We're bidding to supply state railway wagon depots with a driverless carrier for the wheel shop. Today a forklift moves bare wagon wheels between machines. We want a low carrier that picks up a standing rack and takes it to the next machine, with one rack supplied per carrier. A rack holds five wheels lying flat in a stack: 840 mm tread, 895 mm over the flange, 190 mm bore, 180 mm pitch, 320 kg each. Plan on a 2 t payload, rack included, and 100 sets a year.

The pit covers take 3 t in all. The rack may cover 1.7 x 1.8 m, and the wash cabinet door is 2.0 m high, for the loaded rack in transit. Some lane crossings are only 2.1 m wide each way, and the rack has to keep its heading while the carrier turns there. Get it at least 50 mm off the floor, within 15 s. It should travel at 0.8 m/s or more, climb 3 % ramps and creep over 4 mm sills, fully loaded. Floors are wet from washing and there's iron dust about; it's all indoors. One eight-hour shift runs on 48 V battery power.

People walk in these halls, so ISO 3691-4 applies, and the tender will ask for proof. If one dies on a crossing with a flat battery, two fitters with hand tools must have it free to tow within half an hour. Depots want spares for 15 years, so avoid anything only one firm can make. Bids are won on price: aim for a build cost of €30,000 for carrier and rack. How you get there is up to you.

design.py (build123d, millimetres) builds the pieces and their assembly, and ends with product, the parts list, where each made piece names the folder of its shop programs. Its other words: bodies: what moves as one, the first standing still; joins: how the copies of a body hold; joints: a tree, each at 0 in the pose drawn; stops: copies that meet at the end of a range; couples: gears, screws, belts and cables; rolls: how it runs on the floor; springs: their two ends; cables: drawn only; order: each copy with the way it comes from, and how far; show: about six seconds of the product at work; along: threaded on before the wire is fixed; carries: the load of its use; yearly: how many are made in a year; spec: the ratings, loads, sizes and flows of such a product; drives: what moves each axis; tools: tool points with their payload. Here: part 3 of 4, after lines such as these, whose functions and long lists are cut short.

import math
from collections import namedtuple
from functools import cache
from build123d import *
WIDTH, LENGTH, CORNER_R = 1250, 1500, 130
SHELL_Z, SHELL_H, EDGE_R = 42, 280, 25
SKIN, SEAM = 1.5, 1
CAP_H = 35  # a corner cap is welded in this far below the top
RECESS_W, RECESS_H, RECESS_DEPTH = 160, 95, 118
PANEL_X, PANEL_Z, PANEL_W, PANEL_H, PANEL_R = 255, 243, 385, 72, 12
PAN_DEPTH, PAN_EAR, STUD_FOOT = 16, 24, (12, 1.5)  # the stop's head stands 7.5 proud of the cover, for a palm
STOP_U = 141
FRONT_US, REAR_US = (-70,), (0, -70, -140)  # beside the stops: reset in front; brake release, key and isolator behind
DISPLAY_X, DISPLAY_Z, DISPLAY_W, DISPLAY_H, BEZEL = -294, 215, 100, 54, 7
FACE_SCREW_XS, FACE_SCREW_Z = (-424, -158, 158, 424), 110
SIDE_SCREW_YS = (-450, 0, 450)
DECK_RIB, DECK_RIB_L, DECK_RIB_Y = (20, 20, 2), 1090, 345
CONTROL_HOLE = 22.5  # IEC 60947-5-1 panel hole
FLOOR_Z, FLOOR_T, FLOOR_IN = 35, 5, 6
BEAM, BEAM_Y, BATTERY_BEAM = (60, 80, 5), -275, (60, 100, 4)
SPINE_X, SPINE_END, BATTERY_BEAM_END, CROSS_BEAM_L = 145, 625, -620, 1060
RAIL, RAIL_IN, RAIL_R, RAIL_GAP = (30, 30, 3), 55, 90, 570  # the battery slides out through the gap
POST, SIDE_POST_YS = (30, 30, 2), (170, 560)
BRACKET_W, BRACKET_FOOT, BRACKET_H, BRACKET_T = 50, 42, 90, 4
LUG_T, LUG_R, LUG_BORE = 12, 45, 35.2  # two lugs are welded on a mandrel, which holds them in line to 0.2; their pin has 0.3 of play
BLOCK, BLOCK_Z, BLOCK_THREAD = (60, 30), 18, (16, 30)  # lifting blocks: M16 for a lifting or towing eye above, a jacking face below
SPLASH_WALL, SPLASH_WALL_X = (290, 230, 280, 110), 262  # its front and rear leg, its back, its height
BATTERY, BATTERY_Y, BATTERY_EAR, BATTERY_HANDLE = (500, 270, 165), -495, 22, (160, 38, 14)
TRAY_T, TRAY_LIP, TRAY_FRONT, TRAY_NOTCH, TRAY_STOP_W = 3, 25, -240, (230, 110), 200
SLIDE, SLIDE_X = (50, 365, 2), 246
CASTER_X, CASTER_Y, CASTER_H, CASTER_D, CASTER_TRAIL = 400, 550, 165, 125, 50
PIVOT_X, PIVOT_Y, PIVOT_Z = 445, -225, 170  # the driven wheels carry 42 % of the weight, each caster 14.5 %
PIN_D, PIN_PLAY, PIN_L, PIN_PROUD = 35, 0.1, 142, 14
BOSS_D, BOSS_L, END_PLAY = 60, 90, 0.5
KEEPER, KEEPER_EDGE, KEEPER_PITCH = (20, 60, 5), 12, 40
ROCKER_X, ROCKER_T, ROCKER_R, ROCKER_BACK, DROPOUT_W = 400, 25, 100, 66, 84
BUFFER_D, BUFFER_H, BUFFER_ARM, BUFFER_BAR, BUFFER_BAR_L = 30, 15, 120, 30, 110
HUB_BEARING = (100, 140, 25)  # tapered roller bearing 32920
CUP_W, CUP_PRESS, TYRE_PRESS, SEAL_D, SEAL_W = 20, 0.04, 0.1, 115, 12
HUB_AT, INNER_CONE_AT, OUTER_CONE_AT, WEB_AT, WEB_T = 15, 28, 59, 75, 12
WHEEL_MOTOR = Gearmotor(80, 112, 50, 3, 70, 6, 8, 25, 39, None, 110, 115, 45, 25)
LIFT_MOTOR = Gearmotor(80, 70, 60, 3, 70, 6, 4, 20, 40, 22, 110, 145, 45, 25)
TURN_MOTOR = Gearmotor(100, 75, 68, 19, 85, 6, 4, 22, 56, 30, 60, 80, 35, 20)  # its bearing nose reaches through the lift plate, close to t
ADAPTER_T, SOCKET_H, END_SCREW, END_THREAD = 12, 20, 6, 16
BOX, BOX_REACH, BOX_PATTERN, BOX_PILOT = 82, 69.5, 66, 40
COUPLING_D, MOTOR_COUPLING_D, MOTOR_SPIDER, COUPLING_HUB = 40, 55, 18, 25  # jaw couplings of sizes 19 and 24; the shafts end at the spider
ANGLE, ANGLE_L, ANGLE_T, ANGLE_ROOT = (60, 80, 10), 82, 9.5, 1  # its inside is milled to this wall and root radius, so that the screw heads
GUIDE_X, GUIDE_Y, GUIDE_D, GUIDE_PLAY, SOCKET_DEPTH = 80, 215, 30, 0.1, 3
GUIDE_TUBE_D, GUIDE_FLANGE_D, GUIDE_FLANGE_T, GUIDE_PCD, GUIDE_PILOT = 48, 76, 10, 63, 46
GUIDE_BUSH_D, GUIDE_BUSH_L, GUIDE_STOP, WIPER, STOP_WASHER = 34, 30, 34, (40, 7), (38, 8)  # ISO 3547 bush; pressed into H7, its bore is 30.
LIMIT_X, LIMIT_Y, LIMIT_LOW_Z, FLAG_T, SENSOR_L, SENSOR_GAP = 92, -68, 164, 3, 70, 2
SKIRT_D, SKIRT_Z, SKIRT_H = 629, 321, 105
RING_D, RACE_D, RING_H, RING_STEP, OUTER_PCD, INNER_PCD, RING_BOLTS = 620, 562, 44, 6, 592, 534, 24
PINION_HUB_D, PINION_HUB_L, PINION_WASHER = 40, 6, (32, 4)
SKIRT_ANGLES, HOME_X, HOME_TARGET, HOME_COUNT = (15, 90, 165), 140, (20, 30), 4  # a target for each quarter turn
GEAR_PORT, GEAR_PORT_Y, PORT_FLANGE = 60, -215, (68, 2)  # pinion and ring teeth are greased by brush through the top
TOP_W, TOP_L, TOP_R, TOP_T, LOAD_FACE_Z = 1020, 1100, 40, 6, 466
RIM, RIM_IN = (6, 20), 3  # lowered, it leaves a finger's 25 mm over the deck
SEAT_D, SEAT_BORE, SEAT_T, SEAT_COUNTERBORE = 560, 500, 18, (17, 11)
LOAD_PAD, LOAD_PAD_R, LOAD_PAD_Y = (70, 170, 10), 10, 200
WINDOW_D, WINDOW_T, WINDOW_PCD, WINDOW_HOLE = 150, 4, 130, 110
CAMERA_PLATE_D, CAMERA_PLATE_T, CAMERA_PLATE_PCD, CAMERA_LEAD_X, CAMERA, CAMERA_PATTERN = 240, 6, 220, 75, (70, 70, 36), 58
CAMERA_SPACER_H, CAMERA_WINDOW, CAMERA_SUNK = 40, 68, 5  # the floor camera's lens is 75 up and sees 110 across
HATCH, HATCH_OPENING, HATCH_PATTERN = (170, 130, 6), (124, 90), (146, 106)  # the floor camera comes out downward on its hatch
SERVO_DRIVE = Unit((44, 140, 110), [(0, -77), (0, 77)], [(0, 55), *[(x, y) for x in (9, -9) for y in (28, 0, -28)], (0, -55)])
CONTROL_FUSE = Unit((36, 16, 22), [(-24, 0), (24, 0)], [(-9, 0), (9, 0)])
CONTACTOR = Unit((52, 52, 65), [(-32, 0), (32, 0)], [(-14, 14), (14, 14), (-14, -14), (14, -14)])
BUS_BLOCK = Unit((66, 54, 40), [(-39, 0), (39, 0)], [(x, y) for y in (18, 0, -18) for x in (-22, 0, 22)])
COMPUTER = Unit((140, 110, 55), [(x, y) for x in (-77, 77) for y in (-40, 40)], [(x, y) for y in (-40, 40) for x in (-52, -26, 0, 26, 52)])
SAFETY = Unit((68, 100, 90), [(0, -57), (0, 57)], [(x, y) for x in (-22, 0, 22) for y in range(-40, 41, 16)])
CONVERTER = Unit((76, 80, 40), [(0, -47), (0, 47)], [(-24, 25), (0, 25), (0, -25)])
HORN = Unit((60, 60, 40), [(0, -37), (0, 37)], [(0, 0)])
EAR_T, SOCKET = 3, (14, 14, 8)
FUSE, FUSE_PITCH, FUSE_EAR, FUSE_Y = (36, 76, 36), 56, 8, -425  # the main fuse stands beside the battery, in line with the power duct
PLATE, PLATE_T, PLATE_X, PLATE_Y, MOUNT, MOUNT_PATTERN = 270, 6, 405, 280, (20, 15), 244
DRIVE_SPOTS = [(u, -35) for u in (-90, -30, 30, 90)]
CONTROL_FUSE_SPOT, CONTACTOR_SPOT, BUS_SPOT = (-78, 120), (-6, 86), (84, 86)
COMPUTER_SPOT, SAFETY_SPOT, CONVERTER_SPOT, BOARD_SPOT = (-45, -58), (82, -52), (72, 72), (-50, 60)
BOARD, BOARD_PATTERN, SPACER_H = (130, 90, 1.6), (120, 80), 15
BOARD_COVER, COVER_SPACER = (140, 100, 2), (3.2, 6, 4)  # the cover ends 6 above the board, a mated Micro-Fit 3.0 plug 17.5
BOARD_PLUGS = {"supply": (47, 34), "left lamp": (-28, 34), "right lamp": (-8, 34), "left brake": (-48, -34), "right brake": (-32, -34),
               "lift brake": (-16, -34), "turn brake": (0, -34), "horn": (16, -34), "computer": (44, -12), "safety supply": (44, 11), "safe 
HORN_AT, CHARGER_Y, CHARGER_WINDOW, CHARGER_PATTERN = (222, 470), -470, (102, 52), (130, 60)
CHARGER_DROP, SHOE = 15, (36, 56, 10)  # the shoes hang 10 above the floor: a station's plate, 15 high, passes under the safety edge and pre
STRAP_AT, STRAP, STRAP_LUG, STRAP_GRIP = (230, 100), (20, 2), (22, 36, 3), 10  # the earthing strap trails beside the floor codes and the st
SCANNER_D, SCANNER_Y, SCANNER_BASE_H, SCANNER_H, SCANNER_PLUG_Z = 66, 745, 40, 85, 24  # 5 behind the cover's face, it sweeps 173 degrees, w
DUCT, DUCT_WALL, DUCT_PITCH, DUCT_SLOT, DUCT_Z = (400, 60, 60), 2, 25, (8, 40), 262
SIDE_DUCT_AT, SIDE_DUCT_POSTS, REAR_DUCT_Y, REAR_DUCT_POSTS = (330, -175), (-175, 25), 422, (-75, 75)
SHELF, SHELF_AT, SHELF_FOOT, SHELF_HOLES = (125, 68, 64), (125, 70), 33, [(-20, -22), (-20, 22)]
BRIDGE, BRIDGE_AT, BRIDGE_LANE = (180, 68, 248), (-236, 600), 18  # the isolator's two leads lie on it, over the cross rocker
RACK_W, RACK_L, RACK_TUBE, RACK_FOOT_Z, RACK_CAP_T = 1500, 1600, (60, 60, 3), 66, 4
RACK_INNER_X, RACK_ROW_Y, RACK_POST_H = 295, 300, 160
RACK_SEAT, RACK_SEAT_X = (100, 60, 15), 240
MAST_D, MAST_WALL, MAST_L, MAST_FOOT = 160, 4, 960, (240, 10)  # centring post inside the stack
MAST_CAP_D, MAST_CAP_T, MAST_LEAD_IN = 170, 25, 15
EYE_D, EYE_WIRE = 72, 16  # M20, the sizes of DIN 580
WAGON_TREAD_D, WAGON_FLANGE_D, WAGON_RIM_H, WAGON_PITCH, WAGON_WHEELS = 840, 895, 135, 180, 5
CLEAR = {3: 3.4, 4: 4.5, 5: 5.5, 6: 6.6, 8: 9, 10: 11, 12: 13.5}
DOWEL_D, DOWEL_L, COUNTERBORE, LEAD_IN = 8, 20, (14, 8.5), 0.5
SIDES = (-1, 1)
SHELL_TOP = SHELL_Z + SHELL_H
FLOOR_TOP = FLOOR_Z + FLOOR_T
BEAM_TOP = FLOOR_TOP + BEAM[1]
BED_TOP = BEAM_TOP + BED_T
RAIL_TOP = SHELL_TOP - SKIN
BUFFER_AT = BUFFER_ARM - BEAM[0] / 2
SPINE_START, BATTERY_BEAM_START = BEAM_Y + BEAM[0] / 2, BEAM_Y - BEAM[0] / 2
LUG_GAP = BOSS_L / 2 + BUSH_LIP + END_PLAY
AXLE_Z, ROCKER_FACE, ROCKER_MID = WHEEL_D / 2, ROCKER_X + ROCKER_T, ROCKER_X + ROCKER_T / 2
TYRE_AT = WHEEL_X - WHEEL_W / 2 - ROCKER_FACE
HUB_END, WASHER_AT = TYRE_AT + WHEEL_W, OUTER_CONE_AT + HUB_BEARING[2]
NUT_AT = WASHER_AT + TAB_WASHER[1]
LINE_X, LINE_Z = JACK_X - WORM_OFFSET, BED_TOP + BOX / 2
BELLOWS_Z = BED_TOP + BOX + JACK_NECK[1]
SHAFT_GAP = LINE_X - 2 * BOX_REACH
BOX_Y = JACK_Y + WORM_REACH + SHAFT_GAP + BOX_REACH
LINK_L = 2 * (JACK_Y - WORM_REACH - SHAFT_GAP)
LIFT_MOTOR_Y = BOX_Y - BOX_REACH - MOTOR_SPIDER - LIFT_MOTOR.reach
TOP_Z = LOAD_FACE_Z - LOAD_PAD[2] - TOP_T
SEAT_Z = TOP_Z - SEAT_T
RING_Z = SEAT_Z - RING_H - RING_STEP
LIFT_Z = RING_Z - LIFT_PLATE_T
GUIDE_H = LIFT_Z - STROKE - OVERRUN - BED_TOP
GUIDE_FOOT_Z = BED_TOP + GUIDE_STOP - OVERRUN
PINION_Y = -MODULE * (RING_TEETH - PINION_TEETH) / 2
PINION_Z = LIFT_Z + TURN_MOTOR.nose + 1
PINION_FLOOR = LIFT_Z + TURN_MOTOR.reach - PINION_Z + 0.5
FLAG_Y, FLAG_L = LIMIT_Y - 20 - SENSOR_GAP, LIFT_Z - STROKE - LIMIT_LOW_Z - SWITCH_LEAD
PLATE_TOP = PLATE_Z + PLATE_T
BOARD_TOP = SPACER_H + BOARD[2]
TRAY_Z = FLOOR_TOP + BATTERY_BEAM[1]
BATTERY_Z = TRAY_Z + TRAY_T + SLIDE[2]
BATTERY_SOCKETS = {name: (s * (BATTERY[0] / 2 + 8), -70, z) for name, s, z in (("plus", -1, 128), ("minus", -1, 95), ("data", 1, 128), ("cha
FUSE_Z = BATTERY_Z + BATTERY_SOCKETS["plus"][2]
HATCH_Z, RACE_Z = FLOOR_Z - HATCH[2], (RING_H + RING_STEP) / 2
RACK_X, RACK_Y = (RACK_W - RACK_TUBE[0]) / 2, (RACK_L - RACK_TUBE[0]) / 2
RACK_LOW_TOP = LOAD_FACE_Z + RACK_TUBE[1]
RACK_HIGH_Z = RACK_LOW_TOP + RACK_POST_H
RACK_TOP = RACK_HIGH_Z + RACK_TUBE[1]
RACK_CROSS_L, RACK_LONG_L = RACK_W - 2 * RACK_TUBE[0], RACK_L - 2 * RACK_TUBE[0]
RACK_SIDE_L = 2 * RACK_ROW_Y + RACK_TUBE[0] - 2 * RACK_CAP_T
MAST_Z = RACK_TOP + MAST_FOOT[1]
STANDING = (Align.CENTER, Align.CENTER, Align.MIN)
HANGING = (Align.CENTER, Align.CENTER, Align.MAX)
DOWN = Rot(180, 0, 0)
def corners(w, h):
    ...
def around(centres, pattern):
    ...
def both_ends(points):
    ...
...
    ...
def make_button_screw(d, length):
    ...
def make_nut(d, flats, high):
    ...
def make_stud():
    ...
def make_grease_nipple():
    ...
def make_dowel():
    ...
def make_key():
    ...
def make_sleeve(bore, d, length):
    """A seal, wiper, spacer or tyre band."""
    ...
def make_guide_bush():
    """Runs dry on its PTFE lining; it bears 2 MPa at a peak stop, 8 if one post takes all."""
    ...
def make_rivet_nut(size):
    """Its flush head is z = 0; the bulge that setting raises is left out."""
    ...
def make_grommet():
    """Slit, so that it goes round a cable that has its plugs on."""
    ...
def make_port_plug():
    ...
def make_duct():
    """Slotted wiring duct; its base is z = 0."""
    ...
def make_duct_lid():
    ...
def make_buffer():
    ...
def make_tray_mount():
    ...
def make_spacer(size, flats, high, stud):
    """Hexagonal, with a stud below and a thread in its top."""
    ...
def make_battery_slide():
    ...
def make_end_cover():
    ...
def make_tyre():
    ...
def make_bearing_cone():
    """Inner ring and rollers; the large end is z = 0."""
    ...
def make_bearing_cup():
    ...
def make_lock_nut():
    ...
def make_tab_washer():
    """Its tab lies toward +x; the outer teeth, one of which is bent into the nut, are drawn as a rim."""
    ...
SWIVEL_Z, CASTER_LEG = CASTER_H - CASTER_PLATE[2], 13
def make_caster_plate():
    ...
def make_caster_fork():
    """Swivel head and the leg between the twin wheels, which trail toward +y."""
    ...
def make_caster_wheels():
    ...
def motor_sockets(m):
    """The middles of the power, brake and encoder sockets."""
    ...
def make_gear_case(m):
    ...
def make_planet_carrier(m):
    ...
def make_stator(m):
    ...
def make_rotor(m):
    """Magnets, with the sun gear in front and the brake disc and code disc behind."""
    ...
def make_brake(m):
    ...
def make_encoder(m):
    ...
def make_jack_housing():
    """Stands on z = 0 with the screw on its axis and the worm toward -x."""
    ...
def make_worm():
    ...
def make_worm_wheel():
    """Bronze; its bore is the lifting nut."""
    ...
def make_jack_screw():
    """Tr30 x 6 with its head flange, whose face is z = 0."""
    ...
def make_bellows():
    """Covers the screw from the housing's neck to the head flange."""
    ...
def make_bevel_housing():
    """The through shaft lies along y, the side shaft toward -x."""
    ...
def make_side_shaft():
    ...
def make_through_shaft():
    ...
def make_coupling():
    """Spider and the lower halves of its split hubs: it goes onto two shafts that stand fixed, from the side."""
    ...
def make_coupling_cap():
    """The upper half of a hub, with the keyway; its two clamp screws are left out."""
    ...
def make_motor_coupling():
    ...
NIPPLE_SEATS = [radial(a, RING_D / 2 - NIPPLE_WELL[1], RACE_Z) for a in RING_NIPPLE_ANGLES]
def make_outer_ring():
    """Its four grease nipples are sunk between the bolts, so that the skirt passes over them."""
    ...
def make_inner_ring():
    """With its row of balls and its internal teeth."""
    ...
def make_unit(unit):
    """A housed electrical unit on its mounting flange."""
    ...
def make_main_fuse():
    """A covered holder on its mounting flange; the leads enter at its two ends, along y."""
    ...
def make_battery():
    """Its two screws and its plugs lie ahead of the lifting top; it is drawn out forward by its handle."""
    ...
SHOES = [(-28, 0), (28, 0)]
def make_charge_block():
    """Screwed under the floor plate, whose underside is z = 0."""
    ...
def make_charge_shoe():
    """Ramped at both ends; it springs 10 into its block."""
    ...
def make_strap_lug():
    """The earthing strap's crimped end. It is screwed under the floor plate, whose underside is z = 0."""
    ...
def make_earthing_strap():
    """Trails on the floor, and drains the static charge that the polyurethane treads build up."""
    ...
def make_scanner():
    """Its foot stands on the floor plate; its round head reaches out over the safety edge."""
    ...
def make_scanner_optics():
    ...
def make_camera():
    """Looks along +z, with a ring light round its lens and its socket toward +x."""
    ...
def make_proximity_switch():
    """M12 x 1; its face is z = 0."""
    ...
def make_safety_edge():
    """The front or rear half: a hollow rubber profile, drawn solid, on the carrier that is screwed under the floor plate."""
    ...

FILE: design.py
def make_display():
    """4.3 inch; the cover's inner face is z = 0."""
    with BuildPart() as display:
        Box(124, 78, 26, align=HANGING)
        with Locations((0, 0, -STUD_FOOT[1])):
            Box(154, 78, 2, align=HANGING)
        with BuildSketch():
            RectangleRounded(DISPLAY_W - 1, DISPLAY_H - 1, 2)
        extrude(amount=SKIN)
        with Locations((0, 0, SKIN)):
            Box(DISPLAY_W - 2 * BEZEL, DISPLAY_H - 2 * BEZEL, 1, align=HANGING, mode=Mode.SUBTRACT)  # the screen lies back in its bezel
        with Locations((-30, 0, -26)):
            Box(*SOCKET, align=HANGING)
        holes(DISPLAY_HOLES, CLEAR[4])
    return display.part


BARREL_D, BARREL_L, BLOCK_L, GUARD_T, GUARD_H = 22, 14, 42, 1.5, 6


def make_stop_button():
    with BuildPart() as button:
        rounds((BARREL_D, -BARREL_L, 0), (30, 0, 6), (20, 6, 12), (40, 12, 22))
        fillet(rims(button, (40, 22)), 6)
    return button.part


def make_stop_guard():
    """A low collar, which leaves the head free for a palm and for the fingers that release it."""
    with BuildPart() as guard:
        rounds((62, 0, GUARD_H))
        bores((50, GUARD_T, GUARD_H), (CONTROL_HOLE, 0, GUARD_T))
        fillet(rims(guard, (62, GUARD_H), (50, GUARD_H)), 2)
    return guard.part


def make_push_button():
    with BuildPart() as button:
        rounds((BARREL_D, -BARREL_L, 0), (29, 0, 6))
        bores((23, 5, 6))
    return button.part


def make_rotary_switch(d):
    with BuildPart() as switch:
        rounds((BARREL_D, -BARREL_L, 0), (d, 0, 8))
        Box(d / 5, d - 6, 22, align=STANDING)
    return switch.part


def make_dome(d, high):
    """A lamp or an antenna."""
    with BuildPart() as dome:
        rounds((BARREL_D, -BARREL_L, 0), (d, 0, high))
        fillet(rims(dome, (d, high)), high - 1)
    return dome.part


def make_contact_block(d):
    """Screws onto a control's barrel from behind the panel."""
    with BuildPart() as block:
        rounds((d, -BLOCK_L, 0))
        bores((BARREL_D, -BARREL_L - 1, 0))
    return block.part


# The load
def make_eye_bolt():
    with BuildPart() as eye:
        rounds((20, -30, 0), (40, 0, 12))
        with Locations(Pos(0, 0, EYE_D / 2 + 0.5) * Rot(90, 0, 0)):
            Torus((EYE_D - EYE_WIRE) / 2, EYE_WIRE / 2)
    return eye.part


def make_wagon_wheel():
    """Lies on its rim's outer face, flange up."""
    tread, flange, hub = WAGON_TREAD_D / 2, WAGON_FLANGE_D / 2, 23
    with BuildPart() as wheel:
        with BuildSketch(Plane.XZ):
            with BuildLine():
                Polyline((tread + 2, 92), (tread - 4, 5), (tread - 9, 0), (358, 0), (350, 40))
                Spline((350, 40), (310, 52), (210, 98), (142, 80))
                Polyline((142, 80), (132, hub), (95, hub), (95, hub + WAGON_PITCH), (132, hub + WAGON_PITCH), (142, 160))
                Spline((142, 160), (210, 126), (310, 78), (350, 92))
                Polyline((350, 92), (358, WAGON_RIM_H), (tread + 10, WAGON_RIM_H))
                ThreePointArc((tread + 10, WAGON_RIM_H), (flange, 120), (tread + 16, 106))
                RadiusArc((tread + 16, 106), (tread + 2, 92), -18)
            make_face()
        revolve(axis=Axis.Z)
    return wheel.part


# Places
UP, LOW, FORE, AFT, LEFT, RIGHT = (0, 0, 1), (0, 0, -1), (0, -1, 0), (0, 1, 0), (-1, 0, 0), (1, 0, 0)


def facing(origin, z, x=UP):
    return Plane(origin, x_dir=x, z_dir=z).location


def up(z):
    return Pos(0, 0, z)


def each(frames, *places):
    return [frame * place for frame in frames for place in places]


def on_face(x, z, depth=0):
    """On a cover, with z pointing out of it."""
    return Pos(x, depth, z) * Rot(90, 0, 0)


def copies(piece, places):
    return [place * piece for place in places]


BEAM_MID = FLOOR_TOP + BEAM[1] / 2
HALVES = [Rot(0, 0, 0), Rot(0, 0, 180)]
ENDS = each(HALVES, Pos(0, -LENGTH / 2, 0))
FLANKS = [Rot(0, 0, s * 90) * Pos(0, -WIDTH / 2, 0) for s in SIDES]
COVER_FIXINGS = each(ENDS, *[Pos(x, 0, 0) for x in FACE_SCREW_XS]) + each(FLANKS, *[Pos(x, 0, 0) for x in SIDE_SCREW_YS])
PANS = each(ENDS, on_face(PANEL_X, PANEL_Z, SKIN + PAN_DEPTH))
STOPS = each(PANS, Pos(STOP_U, 0, 0))
RESET, RELEASE, KEY_SWITCH, ISOLATOR = (pan * Pos(u, 0, 0) for pan, us in zip(PANS, (FRONT_US, REAR_US)) for u in us)
DISPLAY, ANTENNA = ENDS[0] * on_face(DISPLAY_X, DISPLAY_Z, SKIN), ENDS[1] * on_face(DISPLAY_X, DISPLAY_Z)
LAMPS = each(FLANKS, on_face(0, PANEL_Z))
PAN_FIXINGS = each(ENDS, *[on_face(x, z, SKIN) * DOWN for x, z in PAN_STUDS])
DISPLAY_FIXINGS = each(ENDS[:1], *[on_face(x, z, SKIN) * DOWN for x, z in DISPLAY_STUDS])
PIVOTS = [facing((s * PIVOT_X, PIVOT_Y, PIVOT_Z), (s, 0, 0)) for s in SIDES] + [facing((0, CASTER_Y, PIVOT_Z), AFT)]

LUGS = (up(-LUG_GAP - LUG_T), up(LUG_GAP))
SIDE_LUGS = each([facing((s * PIVOT_X, PIVOT_Y, PIVOT_Z), RIGHT) for s in SIDES], *LUGS)
AXLES = [facing((s * ROCKER_FACE, 0, AXLE_Z), (s, 0, 0)) for s in SIDES]
WHEEL_MOTORS = each(AXLES, up(WEB_AT))
HUB_BEARINGS = each(AXLES, up(INNER_CONE_AT), up(WASHER_AT) * DOWN)
LIFT_MOTORS = [facing((0, LIFT_MOTOR_Y, LINE_Z), AFT)]
TURN_MOTORS = [facing((0, PINION_Y, LIFT_Z), UP, AFT)]
JACK_PLACES = [Pos(x, y, BED_TOP) * HALVES[x < 0] for x, y in JACKS]
BOX_PLACES = [(x, y, LINE_Z) for x, y in BOXES]
LINKS = [facing((s * LINE_X, -LINK_L / 2, LINE_Z), AFT) for s in SIDES]
COUPLING_YS = (-(LINK_L + SHAFT_GAP) / 2, (LINK_L + SHAFT_GAP) / 2, BOX_Y - BOX_REACH - SHAFT_GAP / 2)
COUPLINGS = [facing((s * LINE_X, y, LINE_Z), AFT) for s in SIDES for y in COUPLING_YS] + [facing((s * LINE_X / 2, BOX_Y, LINE_Z), RIGHT) for s in SIDES]
GUIDE_PLACES = at(GUIDES, BED_TOP)
SWITCHES = [facing((LIMIT_X, FLAG_Y + SENSOR_GAP, BED_TOP + z), FORE) for z in LIMIT_ZS] + [Pos(HOME_X, 0, TOP_Z - HOME_TARGET[1] - SENSOR_GAP)]
SWITCH_NUTS = [facing((LIMIT_X, LIMIT_Y + BRACKET_T, BED_TOP + z), AFT) for z in LIMIT_ZS] + [Pos(HOME_X, 0, RING_Z)]
CAMERAS = [up(FLOOR_Z + CAMERA_SPACER_H + CAMERA[2]) * DOWN, up(RING_Z + CAMERA_PLATE_T)]
SCANNERS = each(HALVES, Pos(0, -SCANNER_Y, FLOOR_TOP))
POWER_TRAY, CONTROL_TRAY = (Pos(s * PLATE_X, PLATE_Y, PLATE_TOP) for s in SIDES)
DRIVE_PLACES = each([POWER_TRAY], *at(DRIVE_SPOTS, 0))
CONTROL_FUSE_PLACE, CONTACTOR_PLACE, BUS_PLACE = each([POWER_TRAY], *at([CONTROL_FUSE_SPOT, CONTACTOR_SPOT, BUS_SPOT], 0))
FUSE_PLACE = facing((-SIDE_DUCT_AT[0], FUSE_Y, FUSE_Z), LEFT)
COMPUTER_PLACE, SAFETY_PLACE, CONVERTER_PLACE, BOARD_PLACE = each([CONTROL_TRAY], *at([COMPUTER_SPOT, SAFETY_SPOT, CONVERTER_SPOT, BOARD_SPOT], 0))
HORN_PLACE, BATTERY_PLACE, CHARGER_PLACE = Pos(*HORN_AT, FLOOR_TOP), Pos(0, BATTERY_Y, BATTERY_Z), Pos(0, CHARGER_Y, FLOOR_Z)
STRAP_PLACE = Pos(*STRAP_AT, FLOOR_Z)
RAILS = [Rot(0, 0, s * 90) * Pos(0, -RAIL_GAP / 2, RAIL_TOP) for s in SIDES]
BUFFER_BARS = [facing((s * ROCKER_MID, BEAM_Y + w * BEAM[0] / 2, FLOOR_TOP + BUFFER_BAR / 2), (0, w, 0)) for s in SIDES for w in SIDES]
BUFFER_BARS += [facing((s * SPINE_X, CASTER_Y - BUFFER_AT, BEAM_TOP + BUFFER_BAR / 2), AFT) for s in SIDES]
DUCTS = [facing((s * SIDE_DUCT_AT[0], SIDE_DUCT_AT[1], DUCT_Z), (s, 0, 0), AFT) for s in SIDES] + [facing((0, REAR_DUCT_Y, DUCT_Z), AFT, RIGHT)]
DUCT_FIXINGS = [duct * Pos(u, 0, 0) for duct, us in zip(DUCTS, (SIDE_DUCT_POSTS, SIDE_DUCT_POSTS, REAR_DUCT_POSTS)) for u in us]
DUCT_POSTS = [facing(p.origin - p.z_dir * POST[0] / 2 - Vector(0, 0, DUCT_Z - FLOOR_TOP), UP, p.z_dir) for p in map(Plane, DUCT_FIXINGS)]
GROMMETS = [*at(EDGE_LEADS, FLOOR_TOP), *each(ENDS, on_face(0, FLOOR_TOP + SCANNER_PLUG_Z, RECESS_DEPTH - SKIN)),
            *[facing((0, CASTER_Y + s * (LUG_GAP + LUG_T), FLOOR_TOP + SCANNER_PLUG_Z), (0, s, 0)) for s in SIDES], Pos(CAMERA_LEAD_X, 0, RING_Z) * DOWN]
RACK_XS, RACK_YS, RACK_HALF = (-RACK_X, -RACK_INNER_X, RACK_INNER_X, RACK_X), (-RACK_ROW_Y, 0, RACK_ROW_Y), RACK_TUBE[0] / 2
RACK_LEGS = corners(2 * RACK_X, 2 * RACK_Y)

if __name__ == "__main__":
    assembly = Compound(children=[
        up(FLOOR_Z) * make_floor_plate(),  # Floor plate-1
        facing((-CROSS_BEAM_L / 2, BEAM_Y, BEAM_MID), RIGHT, AFT) * make_cross_beam(),  # Cross beam-1
        *copies(make_spine(), [facing((s * SPINE_X, SPINE_END, BEAM_MID), FORE, (-s, 0, 0)) for s in SIDES]),  # Spine
        *copies(make_battery_beam(), [facing((s * SPINE_X, BATTERY_BEAM_START, (FLOOR_TOP + TRAY_Z) / 2), FORE, RIGHT) for s in SIDES]),  # Battery beam
        *copies(make_lifting_block(), [Pos(x, y, BLOCK_Z) * Rot(0, 0, turn) for x, y, turn in BLOCKS]),  # Lifting block
        *copies(make_side_lug(), SIDE_LUGS),  # Side lug
        *copies(make_rear_lug(), each(PIVOTS[2:], *LUGS)),  # Rear lug
        *copies(make_rivet_nut(8), at(BED_BOLTS, BEAM_TOP)),  # Bed nut
        up(BEAM_TOP) * make_lift_bed(),  # Lift bed-1
        *copies(make_cap_screw(8, 30), at(BED_BOLTS, BED_TOP)),  # Bed bolt
        Pos(0, BATTERY_Y, TRAY_Z) * make_battery_tray(),  # Battery tray-1
        *copies(make_battery_slide(), at([(s * SLIDE_X, BATTERY_Y) for s in SIDES], TRAY_Z + TRAY_T)),  # Battery slide
        *copies(make_splash_wall(), [facing((-SPLASH_WALL_X, PLATE_Y, FLOOR_TOP + SPLASH_WALL[3]), LOW, LEFT), Pos(SPLASH_WALL_X, PLATE_Y, FLOOR_TOP)]),  # Splash wall
        *copies(make_post(), at(POSTS, FLOOR_TOP)),  # Post
        *copies(make_deck_rail(), RAILS),  # Deck rail
        *copies(make_duct_post(), DUCT_POSTS),  # Duct post
        facing((POST[0] / 2 - SIDE_DUCT_AT[0], FUSE_Y, FLOOR_TOP), UP, LEFT) * make_fuse_post(),  # Fuse post-1
        *copies(make_cover_bracket(), each(COVER_FIXINGS, Pos(0, SKIN, FLOOR_TOP))),  # Cover bracket
        *copies(make_buffer_bar(), BUFFER_BARS),  # Buffer bar
        *copies(make_buffer(), each(BUFFER_BARS, radial(0, BUFFER_BAR / 2, BUFFER_AT))),  # Buffer
        *copies(make_rivet_nut(6), each(RAILS, *at(RAIL_HOLES, 0))),  # Deck nut
        *copies(make_rivet_nut(6), each([BATTERY_PLACE], *at(BATTERY_HOLES, -SLIDE[2]))),  # Battery nut
        *copies(make_rivet_nut(6), DUCT_FIXINGS),  # Duct nut
        *copies(make_rivet_nut(6), each([FUSE_PLACE], *at(FUSE_HOLES, 0))),  # Fuse nut
        *copies(make_rivet_nut(8), each(COVER_FIXINGS, on_face(0, FACE_SCREW_Z, SKIN))),  # Cover nut

        *copies(make_side_rocker(), [facing((x, PIVOT_Y, PIVOT_Z), RIGHT, AFT) for x in (-ROCKER_FACE, ROCKER_X)]),  # Side rocker
        facing((0, CASTER_Y + ROCKER_T / 2, PIVOT_Z), FORE, RIGHT) * make_cross_rocker(),  # Cross rocker-1
        *copies(make_pivot_boss(), each(PIVOTS, up(-BOSS_L / 2))),  # Pivot boss
        *copies(make_pivot_bush(), each(PIVOTS, up(BOSS_L / 2), DOWN * up(BOSS_L / 2))),  # Pivot bush
        *copies(make_pivot_pin(), each(PIVOTS, up(LUG_GAP + LUG_T - KEEPER_SLOT[0]))),  # Pivot pin
        *copies(make_grease_nipple(), each(PIVOTS, up(LUG_GAP + LUG_T + PIN_PROUD)) + each([up(RING_Z)], *NIPPLE_SEATS)),  # Grease nipple
        *copies(make_keeper(), each(PIVOTS, up(LUG_GAP + LUG_T))),  # Keeper
        *copies(make_cap_screw(6, 16), each(PIVOTS, *at(KEEPER_HOLES, LUG_GAP + LUG_T + KEEPER[2]))),  # Keeper screw
        *copies(make_caster_pad(), at(CASTERS, CASTER_H)),  # Caster pad
        *copies(make_caster_plate(), at(CASTERS, 0)),  # Caster plate
        *copies(make_caster_fork(), at(CASTERS, 0)),  # Caster fork
        *copies(make_caster_wheels(), at(around(CASTERS, [(0, CASTER_TRAIL)]), CASTER_D / 2, Rot(0, 90, 0))),  # Caster wheels
        *copies(make_cap_screw(12, 25), at(around(CASTERS, CASTER_HOLES), SWIVEL_Z, DOWN)),  # Caster screw

        *copies(make_spindle(), AXLES),  # Spindle
        *copies(make_cap_screw(10, 35), each(AXLES, *at(SPINDLE_HOLES, -ROCKER_T, DOWN))),  # Spindle screw
        *copies(make_gear_case(WHEEL_MOTOR), WHEEL_MOTORS),  # Wheel reducer
        *copies(make_planet_carrier(WHEEL_MOTOR), WHEEL_MOTORS),  # Wheel planet carrier
        *copies(make_stator(WHEEL_MOTOR), WHEEL_MOTORS),  # Wheel stator
        *copies(make_rotor(WHEEL_MOTOR), WHEEL_MOTORS),  # Wheel rotor
        *copies(make_brake(WHEEL_MOTOR), WHEEL_MOTORS),  # Wheel brake
        *copies(make_encoder(WHEEL_MOTOR), WHEEL_MOTORS),  # Wheel encoder
        *copies(make_cap_screw(6, 25), each(WHEEL_MOTORS, *at(GEAR_HOLES, WEB_T))),  # Wheel reducer screw
        *copies(make_hub(), AXLES),  # Hub
        *copies(make_tyre(), each(AXLES, up(TYRE_AT))),  # Tyre
        *copies(make_bearing_cone(), HUB_BEARINGS),  # Bearing cone
        *copies(make_bearing_cup(), HUB_BEARINGS),  # Bearing cup
        *copies(make_sleeve(SEAL_D, HUB_BEARING[1], SEAL_W), each(AXLES, up(HUB_AT))),  # Hub seal
        *copies(make_tab_washer(), each(AXLES, up(WASHER_AT))),  # Tab washer
        *copies(make_lock_nut(), each(AXLES, up(NUT_AT))),  # Lock nut
        *copies(make_drive_cap(), each(AXLES, up(CAP_AT))),  # Drive cap
        *copies(make_end_cover(), each(AXLES, up(HUB_END))),  # End cover
        *copies(make_cap_screw(8, 20), each(AXLES, *at(CAP_HOLES, HUB_END))),  # Cap screw

        *copies(make_jack_housing(), JACK_PLACES),  # Jack housing
        *copies(make_worm(), [facing((math.copysign(LINE_X, x), y, LINE_Z), AFT) for x, y in JACKS]),  # Jack worm
        *copies(make_worm_wheel(), JACK_PLACES),  # Jack worm wheel
        *copies(make_jack_screw(), at(JACKS, LIFT_Z)),  # Jack screw
        *copies(make_bellows(), at(JACKS, BELLOWS_Z)),  # Jack bellows
        *copies(make_bevel_housing(), [Pos(p) * turned for p, turned in zip(BOX_PLACES, (Rot(0, 180, 0), Rot(0, 0, 0), Rot(0, 0, 90)))]),  # Bevel housing
        *copies(make_through_shaft(), [facing(p, way) for p, way in zip(BOX_PLACES, (AFT, AFT, RIGHT))]),  # Bevel through shaft
        *copies(make_side_shaft(), [facing(p, way) for p, way in zip(BOX_PLACES, (RIGHT, LEFT, FORE))]),  # Bevel side shaft
        *copies(make_link_shaft(), LINKS),  # Link shaft
        *copies(make_key(), each(LINKS, *map(up, LINK_KEYS))),  # Key
        *copies(make_coupling(), COUPLINGS),  # Coupling
        *copies(make_coupling_cap(), each(COUPLINGS, up(-SHAFT_GAP / 2 - COUPLING_HUB), up(SHAFT_GAP / 2))),  # Coupling cap
        facing((0, BOX_Y - BOX_REACH - MOTOR_SPIDER / 2, LINE_Z), AFT) * make_motor_coupling(),  # Motor coupling-1
        *copies(make_cap_screw(8, 90), at(JACK_FEET + BOX_FEET, BED_TOP + BOX)),  # Gearbox screw
        Pos(0, LIFT_MOTOR_Y, BED_TOP) * make_motor_angle(),  # Motor angle-1
        *copies(make_cap_screw(6, 20), at(ANGLE_FEET, BED_TOP + ANGLE_T)),  # Angle screw
        *copies(make_dowel(), at(BED_DOWELS, BED_TOP - DOWEL_L / 2)),  # Angle dowel
        *copies(make_gear_case(LIFT_MOTOR), LIFT_MOTORS),  # Lift reducer
        *copies(make_planet_carrier(LIFT_MOTOR), LIFT_MOTORS),  # Lift planet carrier
        *copies(make_stator(LIFT_MOTOR), LIFT_MOTORS),  # Lift stator
        *copies(make_rotor(LIFT_MOTOR), LIFT_MOTORS),  # Lift rotor
        *copies(make_brake(LIFT_MOTOR), LIFT_MOTORS),  # Lift brake
        *copies(make_encoder(LIFT_MOTOR), LIFT_MOTORS),  # Lift encoder
        *copies(make_cap_screw(6, 20), each(LIFT_MOTORS, *at(gear_holes(LIFT_MOTOR), ANGLE_T))),  # Lift reducer screw
        *copies(make_guide_housing(), GUIDE_PLACES),  # Guide housing
        *copies(make_guide_bush(), each(GUIDE_PLACES, up(GUIDE_STOP), up(UPPER_BUSH_Z))),  # Guide bush
        *copies(make_sleeve(GUIDE_D, *WIPER), each(GUIDE_PLACES, up(GUIDE_H - WIPER[1]))),  # Wiper
        *copies(make_cap_screw(6, 20), each(GUIDE_PLACES, *at(GUIDE_HOLES, GUIDE_FLANGE_T))),  # Guide screw
        *copies(make_guide_post(), at(GUIDES, GUIDE_FOOT_Z)),  # Guide post
        *copies(make_stop_washer(), at(GUIDES, GUIDE_FOOT_Z, DOWN)),  # Stop washer
        *copies(make_cap_screw(8, 20), at(GUIDES, GUIDE_FOOT_Z - STOP_WASHER[1], DOWN)),  # Stop screw
        Pos(LIMIT_X, LIMIT_Y, BED_TOP) * make_limit_bracket(),  # Limit bracket-1
        *copies(make_cap_screw(5, 12), at(LIMIT_FEET, BED_TOP + BRACKET_T)),  # Limit screw
        *copies(make_proximity_switch(), SWITCHES),  # Proximity switch
        *copies(make_nut(12, 18, 6), SWITCH_NUTS),  # Switch nut

        up(LIFT_Z) * make_lift_plate(),  # Lift plate-1
        *copies(make_cap_screw(8, 25), at(LIFT_BOLTS, RING_Z - COUNTERBORE[1])),  # Lift bolt
        Pos(LIMIT_X, FLAG_Y, LIFT_Z) * make_limit_flag(),  # Limit flag-1
        *copies(make_cap_screw(5, 12), at(FLAG_FEET, LIFT_Z - FLAG_T, DOWN)),  # Flag screw
        *copies(make_gear_case(TURN_MOTOR), TURN_MOTORS),  # Turn reducer
        *copies(make_planet_carrier(TURN_MOTOR), TURN_MOTORS),  # Turn planet carrier
        *copies(make_stator(TURN_MOTOR), TURN_MOTORS),  # Turn stator
        *copies(make_rotor(TURN_MOTOR), TURN_MOTORS),  # Turn rotor
        *copies(make_brake(TURN_MOTOR), TURN_MOTORS),  # Turn brake
        *copies(make_encoder(TURN_MOTOR), TURN_MOTORS),  # Turn encoder
        *copies(make_cap_screw(6, 30), at(TURN_MOTOR_HOLES, RING_Z)),  # Turn reducer screw
        facing((0, PINION_Y, PINION_Z), UP, AFT) * make_pinion(),  # Pinion-1
        Pos(0, PINION_Y, PINION_Z + PINION_FLOOR) * make_pinion_washer(),  # Pinion washer-1
        Pos(0, PINION_Y, PINION_Z + PINION_FLOOR + PINION_WASHER[1]) * make_cap_screw(END_SCREW, 16),  # Pinion screw-1
        up(RING_Z) * make_outer_ring(),  # Slewing outer ring-1
        up(RING_Z) * make_inner_ring(),  # Slewing inner ring-1
        *copies(make_dowel(), at(OUTER_DOWELS, RING_Z - DOWEL_L / 2) + at(INNER_DOWELS, SEAT_Z - DOWEL_L / 2)),  # Dowel
        *copies(make_cap_screw(10, 45), at(OUTER_BOLTS, RING_Z + RING_H - 11)),  # Outer ring bolt
        *copies(make_skirt(), each(HALVES, up(SKIRT_Z))),  # Skirt
        *copies(make_button_screw(5, 10), [radial(a, SKIRT_D / 2, SKIRT_SCREW_Z) for a in SKIRT_SCREW_ANGLES]),  # Skirt screw
        up(RING_Z) * make_camera_plate(),  # Camera plate-1
        *copies(make_cap_screw(5, 16), at(CAMERA_PLATE_HOLES, RING_Z + CAMERA_PLATE_T)),  # Plate screw
        up(HATCH_Z) * make_floor_hatch(),  # Floor hatch-1
        *copies(make_dowel(), at(HATCH_DOWELS, HATCH_Z)),  # Hatch dowel
        *copies(make_button_screw(5, 12), at(HATCH_HOLES, HATCH_Z, DOWN)),  # Hatch screw
        *copies(make_spacer(4, 7, CAMERA_SPACER_H, HATCH[2]), at(CAMERA_HOLES, FLOOR_Z)),  # Camera spacer
        *copies(make_camera(), CAMERAS),  # Code camera
        *copies(make_cap_screw(4, 40), each(CAMERAS[:1], *at(CAMERA_HOLES, CAMERA_SUNK, DOWN))),  # Floor camera screw
        *copies(make_cap_screw(4, 45), each(CAMERAS[1:], *at(CAMERA_HOLES, CAMERA[2]))),  # Camera screw

        up(TOP_Z) * make_top_plate(),  # Top plate-1
        up(SEAT_Z) * make_seat_ring(),  # Seat ring-1
        *copies(make_top_rim(), each(HALVES, up(TOP_Z - RIM[1] / 2))),  # Top rim
        *copies(make_home_target(), at(HOME_TARGETS, TOP_Z - HOME_TARGET[1])),  # Home target
        Pos(0, GEAR_PORT_Y, TOP_Z + TOP_T) * make_port_plug(),  # Port plug-1
        *copies(make_load_pad(), at(corners(2 * RACK_INNER_X, 2 * LOAD_PAD_Y), TOP_Z + TOP_T)),  # Load pad
        up(TOP_Z + TOP_T) * make_window(),  # Window-1
        *copies(make_button_screw(4, 12), at(WINDOW_HOLES, TOP_Z + TOP_T + WINDOW_T)),  # Window screw
        *copies(make_cap_screw(10, 25), at(INNER_BOLTS, TOP_Z - SEAT_COUNTERBORE[1])),  # Inner ring bolt
        *copies(make_button_screw(8, 20), at(TOP_SCREWS, TOP_Z + TOP_T)),  # Top screw

        BATTERY_PLACE * make_battery(),  # Battery-1
        *copies(make_cap_screw(6, 16), each([BATTERY_PLACE], *at(BATTERY_HOLES, 4))),  # Battery screw
        CHARGER_PLACE * make_charge_block(),  # Charge block-1
        *copies(make_charge_shoe(), each([CHARGER_PLACE], *at(SHOES, -CHARGER_DROP))),  # Charge shoe
        *copies(make_button_screw(5, 10), at(CHARGER_FEET, FLOOR_Z - 5, DOWN)),  # Charge screw
        STRAP_PLACE * make_strap_lug(),  # Strap lug-1
        STRAP_PLACE * make_earthing_strap(),  # Earthing strap-1
        STRAP_PLACE * up(-STRAP_LUG[2]) * DOWN * make_button_screw(5, 8),  # Strap screw-1
        *copies(make_tray_mount(), at(MOUNTS, FLOOR_TOP)),  # Tray mount
        POWER_TRAY * up(-PLATE_T) * make_power_tray(),  # Power tray-1
        CONTROL_TRAY * up(-PLATE_T) * make_control_tray(),  # Control tray-1
        *copies(make_cap_screw(6, 12), at(MOUNTS, PLATE_TOP)),  # Tray screw
        *copies(make_unit(SERVO_DRIVE), DRIVE_PLACES),  # Servo drive
        FUSE_PLACE * make_main_fuse(),  # Main fuse-1
        *copies(make_button_screw(6, 16), each([FUSE_PLACE], *at(FUSE_HOLES, EAR_T))),  # Fuse screw
        CONTROL_FUSE_PLACE * make_unit(CONTROL_FUSE),  # Control fuse-1
        CONTACTOR_PLACE * make_unit(CONTACTOR),  # Contactor-1
        BUS_PLACE * make_unit(BUS_BLOCK),  # Bus block-1
        *copies(make_cap_screw(4, 10), each([POWER_TRAY], *at(POWER_HOLES, EAR_T))),  # Power unit screw

        COMPUTER_PLACE * make_unit(COMPUTER),  # Computer-1
        SAFETY_PLACE * make_unit(SAFETY),  # Safety controller-1
        CONVERTER_PLACE * make_unit(CONVERTER),  # Converter-1
        *copies(make_cap_screw(4, 10), each([CONTROL_TRAY], *at(CONTROL_HOLES, EAR_T))),  # Control unit screw
        *copies(make_spacer(3, 5.5, SPACER_H, 6), each([BOARD_PLACE], *at(BOARD_HOLES, 0))),  # Board spacer
        BOARD_PLACE * up(SPACER_H) * make_brake_board(),  # Brake board-1
        *copies(make_sleeve(*COVER_SPACER), each([BOARD_PLACE], *at(BOARD_HOLES, BOARD_TOP))),  # Cover spacer
        BOARD_PLACE * up(BOARD_TOP + COVER_SPACER[2]) * make_board_cover(),  # Board cover-1
        *copies(make_cap_screw(3, 12), each([BOARD_PLACE], *at(BOARD_HOLES, BOARD_TOP + COVER_SPACER[2] + BOARD_COVER[2]))),  # Board screw
        HORN_PLACE * make_unit(HORN),  # Horn-1
        *copies(make_cap_screw(4, 8), at(HORN_FEET, FLOOR_TOP + EAR_T)),  # Horn screw
        *copies(make_scanner(), SCANNERS),  # Scanner
        *copies(make_scanner_optics(), each(SCANNERS, up(SCANNER_BASE_H))),  # Scanner optics
        *copies(make_button_screw(5, 12), at(SCANNER_FEET, FLOOR_Z, DOWN)),  # Scanner screw
        *copies(make_scanner_hood(), each(HALVES, Pos(0, HOOD_Y, FLOOR_TOP))),  # Scanner hood
        *copies(make_button_screw(5, 8), at(HOOD_FEET, FLOOR_TOP + SKIN)),  # Hood screw
        *copies(make_safety_edge(), HALVES),  # Safety edge
        *copies(make_button_screw(5, 10), at(both_ends(EDGE_HOLES), FLOOR_Z - 5, DOWN)),  # Edge screw
        *copies(make_duct(), DUCTS),  # Duct
        *copies(make_duct_lid(), each(DUCTS, up(DUCT[2]))),  # Duct lid
        *copies(make_button_screw(6, 16), each(DUCT_FIXINGS, up(DUCT_WALL))),  # Duct screw
        *copies(make_cable_shelf(), [Pos(s * SHELF_AT[0], SHELF_AT[1], BED_TOP) * HALVES[s < 0] for s in SIDES]),  # Cable shelf
        *copies(make_cap_screw(5, 12), at(SHELF_FEET, BED_TOP + BRACKET_T)),  # Shelf screw
        facing((*BRIDGE_AT, FLOOR_TOP), UP, FORE) * make_cable_bridge(),  # Cable bridge-1
        *copies(make_cap_screw(5, 10), at(BRIDGE_FEET, FLOOR_TOP + BRACKET_T)),  # Bridge screw
        *copies(make_grommet(), GROMMETS),  # Grommet

        ENDS[0] * up(SHELL_Z) * make_front_cover(),  # Front cover-1
        ENDS[1] * up(SHELL_Z) * make_rear_cover(),  # Rear cover-1
        *copies(make_corner_cap(), each(ENDS, *[Pos(s * (WIDTH / 2 - CORNER_R), CORNER_R, SHELL_TOP - CAP_H) * Rot(0, 0, 45 + 45 * s) for s in SIDES])),  # Corner cap
        *copies(make_side_cover(), each(FLANKS, up(SHELL_Z))),  # Side cover
        *copies(make_button_screw(8, 16), each(COVER_FIXINGS, on_face(0, FACE_SCREW_Z))),  # Cover screw
        *copies(make_deck(), each(HALVES, up(SHELL_TOP))),  # Deck
        *copies(make_deck_rib(), each(HALVES, facing((-DECK_RIB_L / 2, -DECK_RIB_Y, SHELL_TOP - DECK_RIB[0] / 2), RIGHT))),  # Deck rib
        *copies(make_button_screw(6, 16), at(both_ends(DECK_HOLES), SHELL_TOP + SKIN)),  # Deck screw
        PANS[0] * make_panel_pan(),  # Panel pan-1
        PANS[1] * make_rear_pan(),  # Rear pan-1
        *copies(make_stud(), PAN_FIXINGS + DISPLAY_FIXINGS),  # Stud
        *copies(make_nut(4, 7, 5), each(PAN_FIXINGS, up(STUD_FOOT[1] + SKIN)) + each(DISPLAY_FIXINGS, up(STUD_FOOT[1] + 2))),  # Stud nut
        DISPLAY * make_display(),  # Display-1
        *copies(make_stop_guard(), each(STOPS, up(SKIN))),  # Stop guard
        *copies(make_stop_button(), each(STOPS, up(SKIN + GUARD_T))),  # Stop button
        *copies(make_push_button(), each([RESET, RELEASE], up(SKIN))),  # Push button
        KEY_SWITCH * up(SKIN) * make_rotary_switch(30),  # Key switch-1
        ISOLATOR * up(SKIN) * make_rotary_switch(50),  # Isolator knob-1
        *copies(make_contact_block(36), STOPS),  # Stop contacts
        *copies(make_contact_block(36), [RESET, RELEASE]),  # Button contacts
        KEY_SWITCH * make_contact_block(36),  # Key contacts-1
        ISOLATOR * make_contact_block(56),  # Isolator body-1
        *copies(make_dome(40, 4), LAMPS),  # Lamp
        ANTENNA * make_dome(60, 4),  # Antenna-1
        *copies(make_nut(BARREL_D, 27, 5), each([*LAMPS, ANTENNA], up(-SKIN) * DOWN)),  # Panel nut

        *copies(make_rack_leg(), at(RACK_LEGS, RACK_FOOT_Z + RACK_CAP_T)),  # Rack leg
        *copies(make_rack_cross_tube(), [facing((-RACK_CROSS_L / 2, y, z + RACK_HALF), RIGHT) for ys, z in (((-RACK_Y, RACK_Y), LOAD_FACE_Z), (RACK_YS, RACK_HIGH_Z)) for y in ys]),  # Rack cross tube
        *copies(make_rack_long_tube(), [facing((x, -RACK_LONG_L / 2, LOAD_FACE_Z + RACK_HALF), AFT) for x in RACK_XS]),  # Rack long tube
        *copies(make_rack_side_tube(), [facing((s * RACK_X, -RACK_SIDE_L / 2, RACK_HIGH_Z + RACK_HALF), AFT) for s in SIDES]),  # Rack side tube
        *copies(make_rack_post(), at([(x, y) for y in RACK_YS for x in RACK_XS], RACK_LOW_TOP)),  # Rack post
        *copies(make_rack_cap(), at(RACK_LEGS, RACK_FOOT_Z) + at(RACK_LEGS, RACK_LOW_TOP - RACK_CAP_T) + [facing((x, y, RACK_HIGH_Z + RACK_HALF), (0, y, 0)) for x, y in corners(2 * RACK_X, RACK_SIDE_L)]),  # Rack cap
        *copies(make_rack_gusset(), [facing((x, s * (RACK_ROW_Y + RACK_HALF), RACK_LOW_TOP), (s, 0, 0), (0, s, 0)) for s in SIDES for x in RACK_XS]),  # Rack gusset
        *copies(make_leg_gusset(), [facing((x, y, LOAD_FACE_Z), (y, 0, 0), (0, -y, 0)) for x, y in corners(2 * RACK_X, RACK_LONG_L)]),  # Leg gusset
        *copies(make_rack_seat(), at(corners(2 * RACK_SEAT_X, 2 * RACK_ROW_Y), RACK_TOP)),  # Rack seat
        *copies(make_mast_bearer(), [facing((0, s * RACK_HALF, RACK_HIGH_Z + RACK_HALF), (0, s, 0)) for s in SIDES]),  # Mast bearer
        up(RACK_TOP) * make_mast_foot(),  # Mast foot-1
        up(MAST_Z) * make_mast(),  # Mast-1
        up(MAST_Z + MAST_L) * make_mast_cap(),  # Mast cap-1
        up(MAST_Z + MAST_L + MAST_CAP_T) * make_eye_bolt(),  # Eye bolt-1
        *copies(make_wagon_wheel(), [up(RACK_TOP + RACK_SEAT[2] + k * WAGON_PITCH) for k in range(WAGON_WHEELS)]),  # Wagon wheel
    ])


# The harness. Power runs in the left duct, signals in the right one, and both cross in the duct behind the gearboxes.
# Cables are tied to the shelves and at the ducts' ends; the ties are left out
# Rails
#   48 V, 150 A: battery, main fuse (155 mm from the battery's socket), isolator, contactor, bus block, on 25 mm2.
#   48 V, 60 A: the charging collector feeds the battery's own fused charge relay, on 10 mm2.
#   48 V, 6 A: from the contactor's live side through the 10 A control fuse to the converter, on 1.5 mm2.
#   24 V, 10 A: converter, brake board, and from there computer, drives' logic, safety controller, lamps and horn.
#   24 V safe, 2 A: the safety controller switches both poles, in a cable of their own, through the brake board to the four brakes, which have no other feed.
# Motors: each has a fused feed from the bus block to its drive, a motor cable and an encoder cable from that drive, and a brake cable from the board.
#   Drive 1: right wheel, 25 A, 55 A peak, 4 mm2.   Drive 2: turntable, 11 A, 20 A peak, 1.5 mm2.
#   Drive 3: left wheel, 25 A, 55 A peak, 4 mm2.    Drive 4: lift, 37 A, 67 A peak, 6 mm2.
#   One chain from drive to drive carries CAN and the 24 V for their logic from the computer, so that they stay awake with the contactor open.
#   A second chain carries the safety controller's stop request and both channels of safe torque off.
# Safety controller: both stop buttons (with reset and key on spare cores), the release button, both scanners, both safety edges,
#   the safety encoders of both wheels and of the turntable (looped through their drives), the two lift switches and the home switch (two channels each),
#   the contactor's coil and mirror contact, and Ethernet to the computer, which also gets the scans that way.
#   It watches the speed of wheels and table, and the table's angle, which the home switch checks at each quarter turn; an overspeed or a difference is a stop.
#   A scanner's field asks for a ramped stop on the motors (stop category 1, 0.8 m/s2, after 0.1 s); then torque goes off and the brakes close, with the contactor shut.
#   A stop button or a safety edge ramps at the motors' peak, then also opens the contactor. If the encoders show no ramp, torque goes off and the brakes close at once.
# Fields: none is ever muted, for the rack stands out as far as the safety edge and only the scanners guard it. They are chosen by speed, direction, lift and table angle.
#   Driving: with the rack on, only while the table is on a quarter turn. The field is 1800 wide, has only the outline of the two near legs cut out,
#     and reaches 900 beyond the rack's face at 1 m/s (the stop takes 730) and 200 at 0.1 m/s (16).
#   Docking: 0.1 m/s, with a field 1330 wide, between the standing legs. The edge switches within 3 mm and the carrier runs on 13; the scanner's head is 22 behind the edge.
#   Turning among people: the flanks aren't scanned, so the body is held to 5 deg/s (3 mm to switch and 6 of run-on, of the edge's 10 there), the horn sounds,
#     and a raised table may only turn against the body: the rack's legs stand still, and the edge leads wherever the body closes on them.
#   Turning faster, or swinging the rack, at up to 30 deg/s: only in a fenced turning place (ISO 3691-4), while both scanners see its contour and an empty way in.
# Brake release, for towing: with the key at tow, the rear button held on both its channels and no stop pressed, the safety controller holds torque off,
#   closes the safe poles and switches the wheel brakes through the board's tow input. It drops them above 0.3 m/s, and allows no start until it has seen the button open.
#   With a dead battery the drive caps are drawn instead.
# Computer: both cameras, the display, the battery's data line and the antenna.
MAIN_D, CHARGE_D, MOTOR_D, SMALL_MOTOR_D, FEED_D, DATA_D, SIGNAL_D, WIRE_D, BEND = 10, 8, 11, 8, 9, 6, 5, 4, 4
RED_LEAD, BLACK_LEAD, ORANGE_LEAD, GREEN_LEAD, GREY_LEAD, YELLOW_LEAD = (f"{c} rubber" for c in ("red", "black", "orange", "green", "grey", "yellow"))


def spot(place, *local):
    return (place * Pos(*local)).position


def socket(place, unit, number):
    return spot(place, *unit.sockets[number], unit.size[2] + SOCKET[2])


def plug(name):
    return spot(BOARD_PLACE, *BOARD_PLUGS[name], BOARD_TOP)


def motor_plug(place, m, which, way):
    return spot(place, *motor_sockets(m)[which]) + Vector(way) * 8


def terminal(place, x=0, y=0):
    return spot(place, x, y, -BLOCK_L)


def battery(name, way):
    return spot(BATTERY_PLACE, *BATTERY_SOCKETS[name]) + Vector(way) * 12


def drive(number, port):
    return socket(DRIVE_PLACES[number - 1], SERVO_DRIVE, ("feed", "chain in", "stop out", "encoder out", "chain out", "stop in", "encoder", "motor").index(port))


def fuse(way):
    return spot(FUSE_PLACE, 0, 0, FUSE[2] / 2) + Vector(way) * (FUSE[1] / 2 + SOCKET[2])


def control_fuse(number):
    return socket(CONTROL_FUSE_PLACE, CONTROL_FUSE, number)


def contactor(number):
    return socket(CONTACTOR_PLACE, CONTACTOR, number)


def bus(number):
    return socket(BUS_PLACE, BUS_BLOCK, number)


def computer(number):
    return socket(COMPUTER_PLACE, COMPUTER, number)


def safety(number):
    return socket(SAFETY_PLACE, SAFETY, number)


def converter(number):
    return socket(CONVERTER_PLACE, CONVERTER, number)


def run(body, d, start, *moves):
    """Way points of straight lengths and bends on one body. A move is a point, or the coordinates that change."""
    points = [Vector(start)]
    for move in moves:
        x, y, z = points[-1]
        points.append(Vector(move.get("x", x), move.get("y", y), move.get("z", z)) if isinstance(move, dict) else Vector(move))
    ways = [(b - a).normalized() for a, b in zip(points, points[1:])]
    marks = [(points[0], ways[0])]
    for corner, before, after in zip(points[1:], ways, ways[1:]):
        setback = BEND * d * math.tan(math.radians(before.get_angle(after)) / 2)
        marks += [(corner - before * setback, before), (corner + after * setback, after)]
    marks.append((points[-1], ways[-1]))
    kept = [m for m, ahead in zip(marks, marks[1:]) if (ahead[0] - m[0]).length > 0.01] + marks[-1:]
    return [[body, [round(v, 2) for v in p], [round(v, 4) for v in w]] for p, w in kept]


def to(**coordinates):
    return coordinates


def onto(end, z):
    """Comes in at the height z and drops onto a socket."""
    return to(x=end.X, y=end.Y, z=z), end


def across(start, y, z):
    """Through the rear duct, from the side start."""
    return [to(x=s * (DUCT[0] / 2 + 15), y=y, z=z) for s in (start, -start)]


def on_shelf(d):
    return BED_TOP + SHELF[2] + BRACKET_T + d / 2 + 1


def on_bridge(side, y):
    return BRIDGE_AT[0] + side * BRIDGE_LANE, y, FLOOR_TOP + BRIDGE[2] + BRACKET_T + MAIN_D / 2 + 0.5


def cable(d, finish, *way):
    return {"d": d, "finish": finish, "through": run("chassis", d, *way)}


def looped(d, finish, body, moving, *fixed):
    """A cable from a moving body, with a free loop before its run on the chassis."""
    return {"d": d, "finish": finish, "through": run(body, d, *moving) + run("chassis", d, *fixed)}


def wheel_lead(k, which, d, finish, *fixed):
    start = motor_plug(WHEEL_MOTORS[k], WHEEL_MOTOR, which, (LEFT, RIGHT)[k])
    return looped(d, finish, ("left rocker", "right rocker")[k], (start, to(x=SIDES[k] * 305)), *fixed)


CABLES = [
    # 48 V
    cable(MAIN_D, RED_LEAD, battery("plus", LEFT), to(x=fuse(FORE).X), fuse(FORE)),
    cable(MAIN_D, RED_LEAD, fuse(AFT), to(y=70), to(x=-300, y=160, z=291), to(x=on_bridge(1, 0)[0], y=300), to(y=365), on_bridge(1, 405), on_bridge(1, 636),
          to(x=terminal(ISOLATOR, -12).X, z=PANEL_Z), terminal(ISOLATOR, -12)),
    cable(MAIN_D, RED_LEAD, terminal(ISOLATOR, 12, 12), to(y=650), on_bridge(-1, 650), to(y=contactor(0).Y), to(x=contactor(0).X), contactor(0)),
    cable(MAIN_D, RED_LEAD, contactor(1), to(z=180), *onto(bus(2), 180)),
    cable(MAIN_D, BLACK_LEAD, battery("minus", LEFT), to(x=-375), to(y=60), to(x=-348, y=160, z=288), to(y=270), *onto(bus(4), 288)),
    cable(FEED_D, BLACK_LEAD, bus(3), to(z=270), to(x=-440, y=330), *onto(drive(1, "feed"), 270)),
    cable(DATA_D, BLACK_LEAD, bus(6), to(z=245), *onto(drive(2, "feed"), 245)),
    cable(FEED_D, BLACK_LEAD, bus(7), to(z=222), *onto(drive(3, "feed"), 222)),
    cable(FEED_D, BLACK_LEAD, bus(8), to(z=258), to(x=-200, y=372), to(y=276), *onto(drive(4, "feed"), 258)),
    *[cable(CHARGE_D, finish, spot(CHARGER_PLACE, x, CHARGER_WINDOW[1] / 2 - 1, 25), to(y=-332), to(z=battery("charge", AFT).Z - x), to(x=battery("charge", AFT).X), to(y=battery("charge", AFT).Y))
      for x, finish in ((-6, RED_LEAD), (6, BLACK_LEAD))],
    cable(WIRE_D, RED_LEAD, contactor(3), to(z=160), *onto(control_fuse(1), 160)),
    cable(WIRE_D, RED_LEAD, control_fuse(0), to(z=200), to(y=468), to(x=-300), *across(-1, 468, 240), to(x=300, z=200), to(x=converter(0).X), *onto(converter(0), 200)),
    cable(WIRE_D, BLACK_LEAD, bus(5), to(z=205), to(y=475), *across(-1, 475, 247), to(x=300, z=205), to(x=converter(1).X), *onto(converter(1), 205)),
    # 24 V
    cable(DATA_D, BLACK_LEAD, converter(2), to(z=145), *onto(plug("supply"), 145)),
    cable(DATA_D, GREY_LEAD, plug("safety supply"), to(z=190), *onto(safety(5), 190)),
    cable(SIGNAL_D, YELLOW_LEAD, plug("safe outputs"), to(z=234), to(x=390, y=290), *onto(safety(4), 234)),
    cable(DATA_D, GREY_LEAD, plug("computer"), to(z=160), *onto(computer(9), 160)),
    cable(WIRE_D, GREY_LEAD, safety(11), to(z=222), to(y=460), to(x=300), *across(1, 460, 240), to(x=-300, z=212), to(x=-450), to(y=contactor(2).Y), to(x=contactor(2).X, z=170), contactor(2)),
    cable(WIRE_D, GREY_LEAD, spot(LAMPS[0], 0, 0, -BARREL_L), to(x=-592), to(y=430), to(x=-560, y=475, z=275), to(x=plug("left lamp").X), *onto(plug("left lamp"), 275)),
    cable(WIRE_D, GREY_LEAD, spot(LAMPS[1], 0, 0, -BARREL_L), to(x=592), to(y=410), to(x=400, z=228), *onto(plug("right lamp"), 228)),
    cable(WIRE_D, GREY_LEAD, socket(HORN_PLACE, HORN, 0), to(z=170), to(x=plug("horn").X, y=400), *onto(plug("horn"), 170)),
    # Motors, encoders and brakes
    wheel_lead(0, 0, MOTOR_D, ORANGE_LEAD, (-375, 125, 228), *onto(drive(3, "motor"), 228)),
    wheel_lead(0, 1, SIGNAL_D, BLACK_LEAD, (-392, 110, 232), to(y=160), to(x=-400, y=300, z=284), to(y=440), to(x=265), to(y=plug("left brake").Y, z=200), *onto(plug("left brake"), 200)),
    wheel_lead(0, 2, DATA_D, GREEN_LEAD, (-398, 105, 215), to(y=165), *onto(drive(3, "encoder"), 215)),
    wheel_lead(1, 0, MOTOR_D, ORANGE_LEAD, (392, 95, 232), to(y=130), to(x=437, y=200, z=245), to(y=442), to(x=-215), to(x=-380, z=228), to(x=-535), to(y=260), *onto(drive(1, "motor"), 228)),
    wheel_lead(1, 1, SIGNAL_D, BLACK_LEAD, (373, 105, 205), to(y=230), *onto(plug("right brake"), 205)),
    wheel_lead(1, 2, DATA_D, GREEN_LEAD, (347, 100, 222), to(y=452, z=258), to(x=-465), to(y=270, z=215), *onto(drive(1, "encoder"), 215)),
    cable(MOTOR_D, ORANGE_LEAD, motor_plug(LIFT_MOTORS[0], LIFT_MOTOR, 0, AFT), to(y=82), to(x=-60), to(x=-150, z=on_shelf(MOTOR_D)), to(x=-315), *onto(drive(4, "motor"), 236)),
    cable(SIGNAL_D, BLACK_LEAD, motor_plug(LIFT_MOTORS[0], LIFT_MOTOR, 1, RIGHT), to(x=55), to(y=98), to(x=90), to(x=150, z=on_shelf(SIGNAL_D)), to(x=275), to(y=250, z=222), *onto(plug("lift brake"), 222)),
    cable(DATA_D, GREEN_LEAD, motor_plug(LIFT_MOTORS[0], LIFT_MOTOR, 2, LEFT), to(x=-66), to(y=98, z=226), to(x=-150, z=on_shelf(DATA_D)), to(x=-275), to(y=170, z=212), *onto(drive(4, "encoder"), 212)),
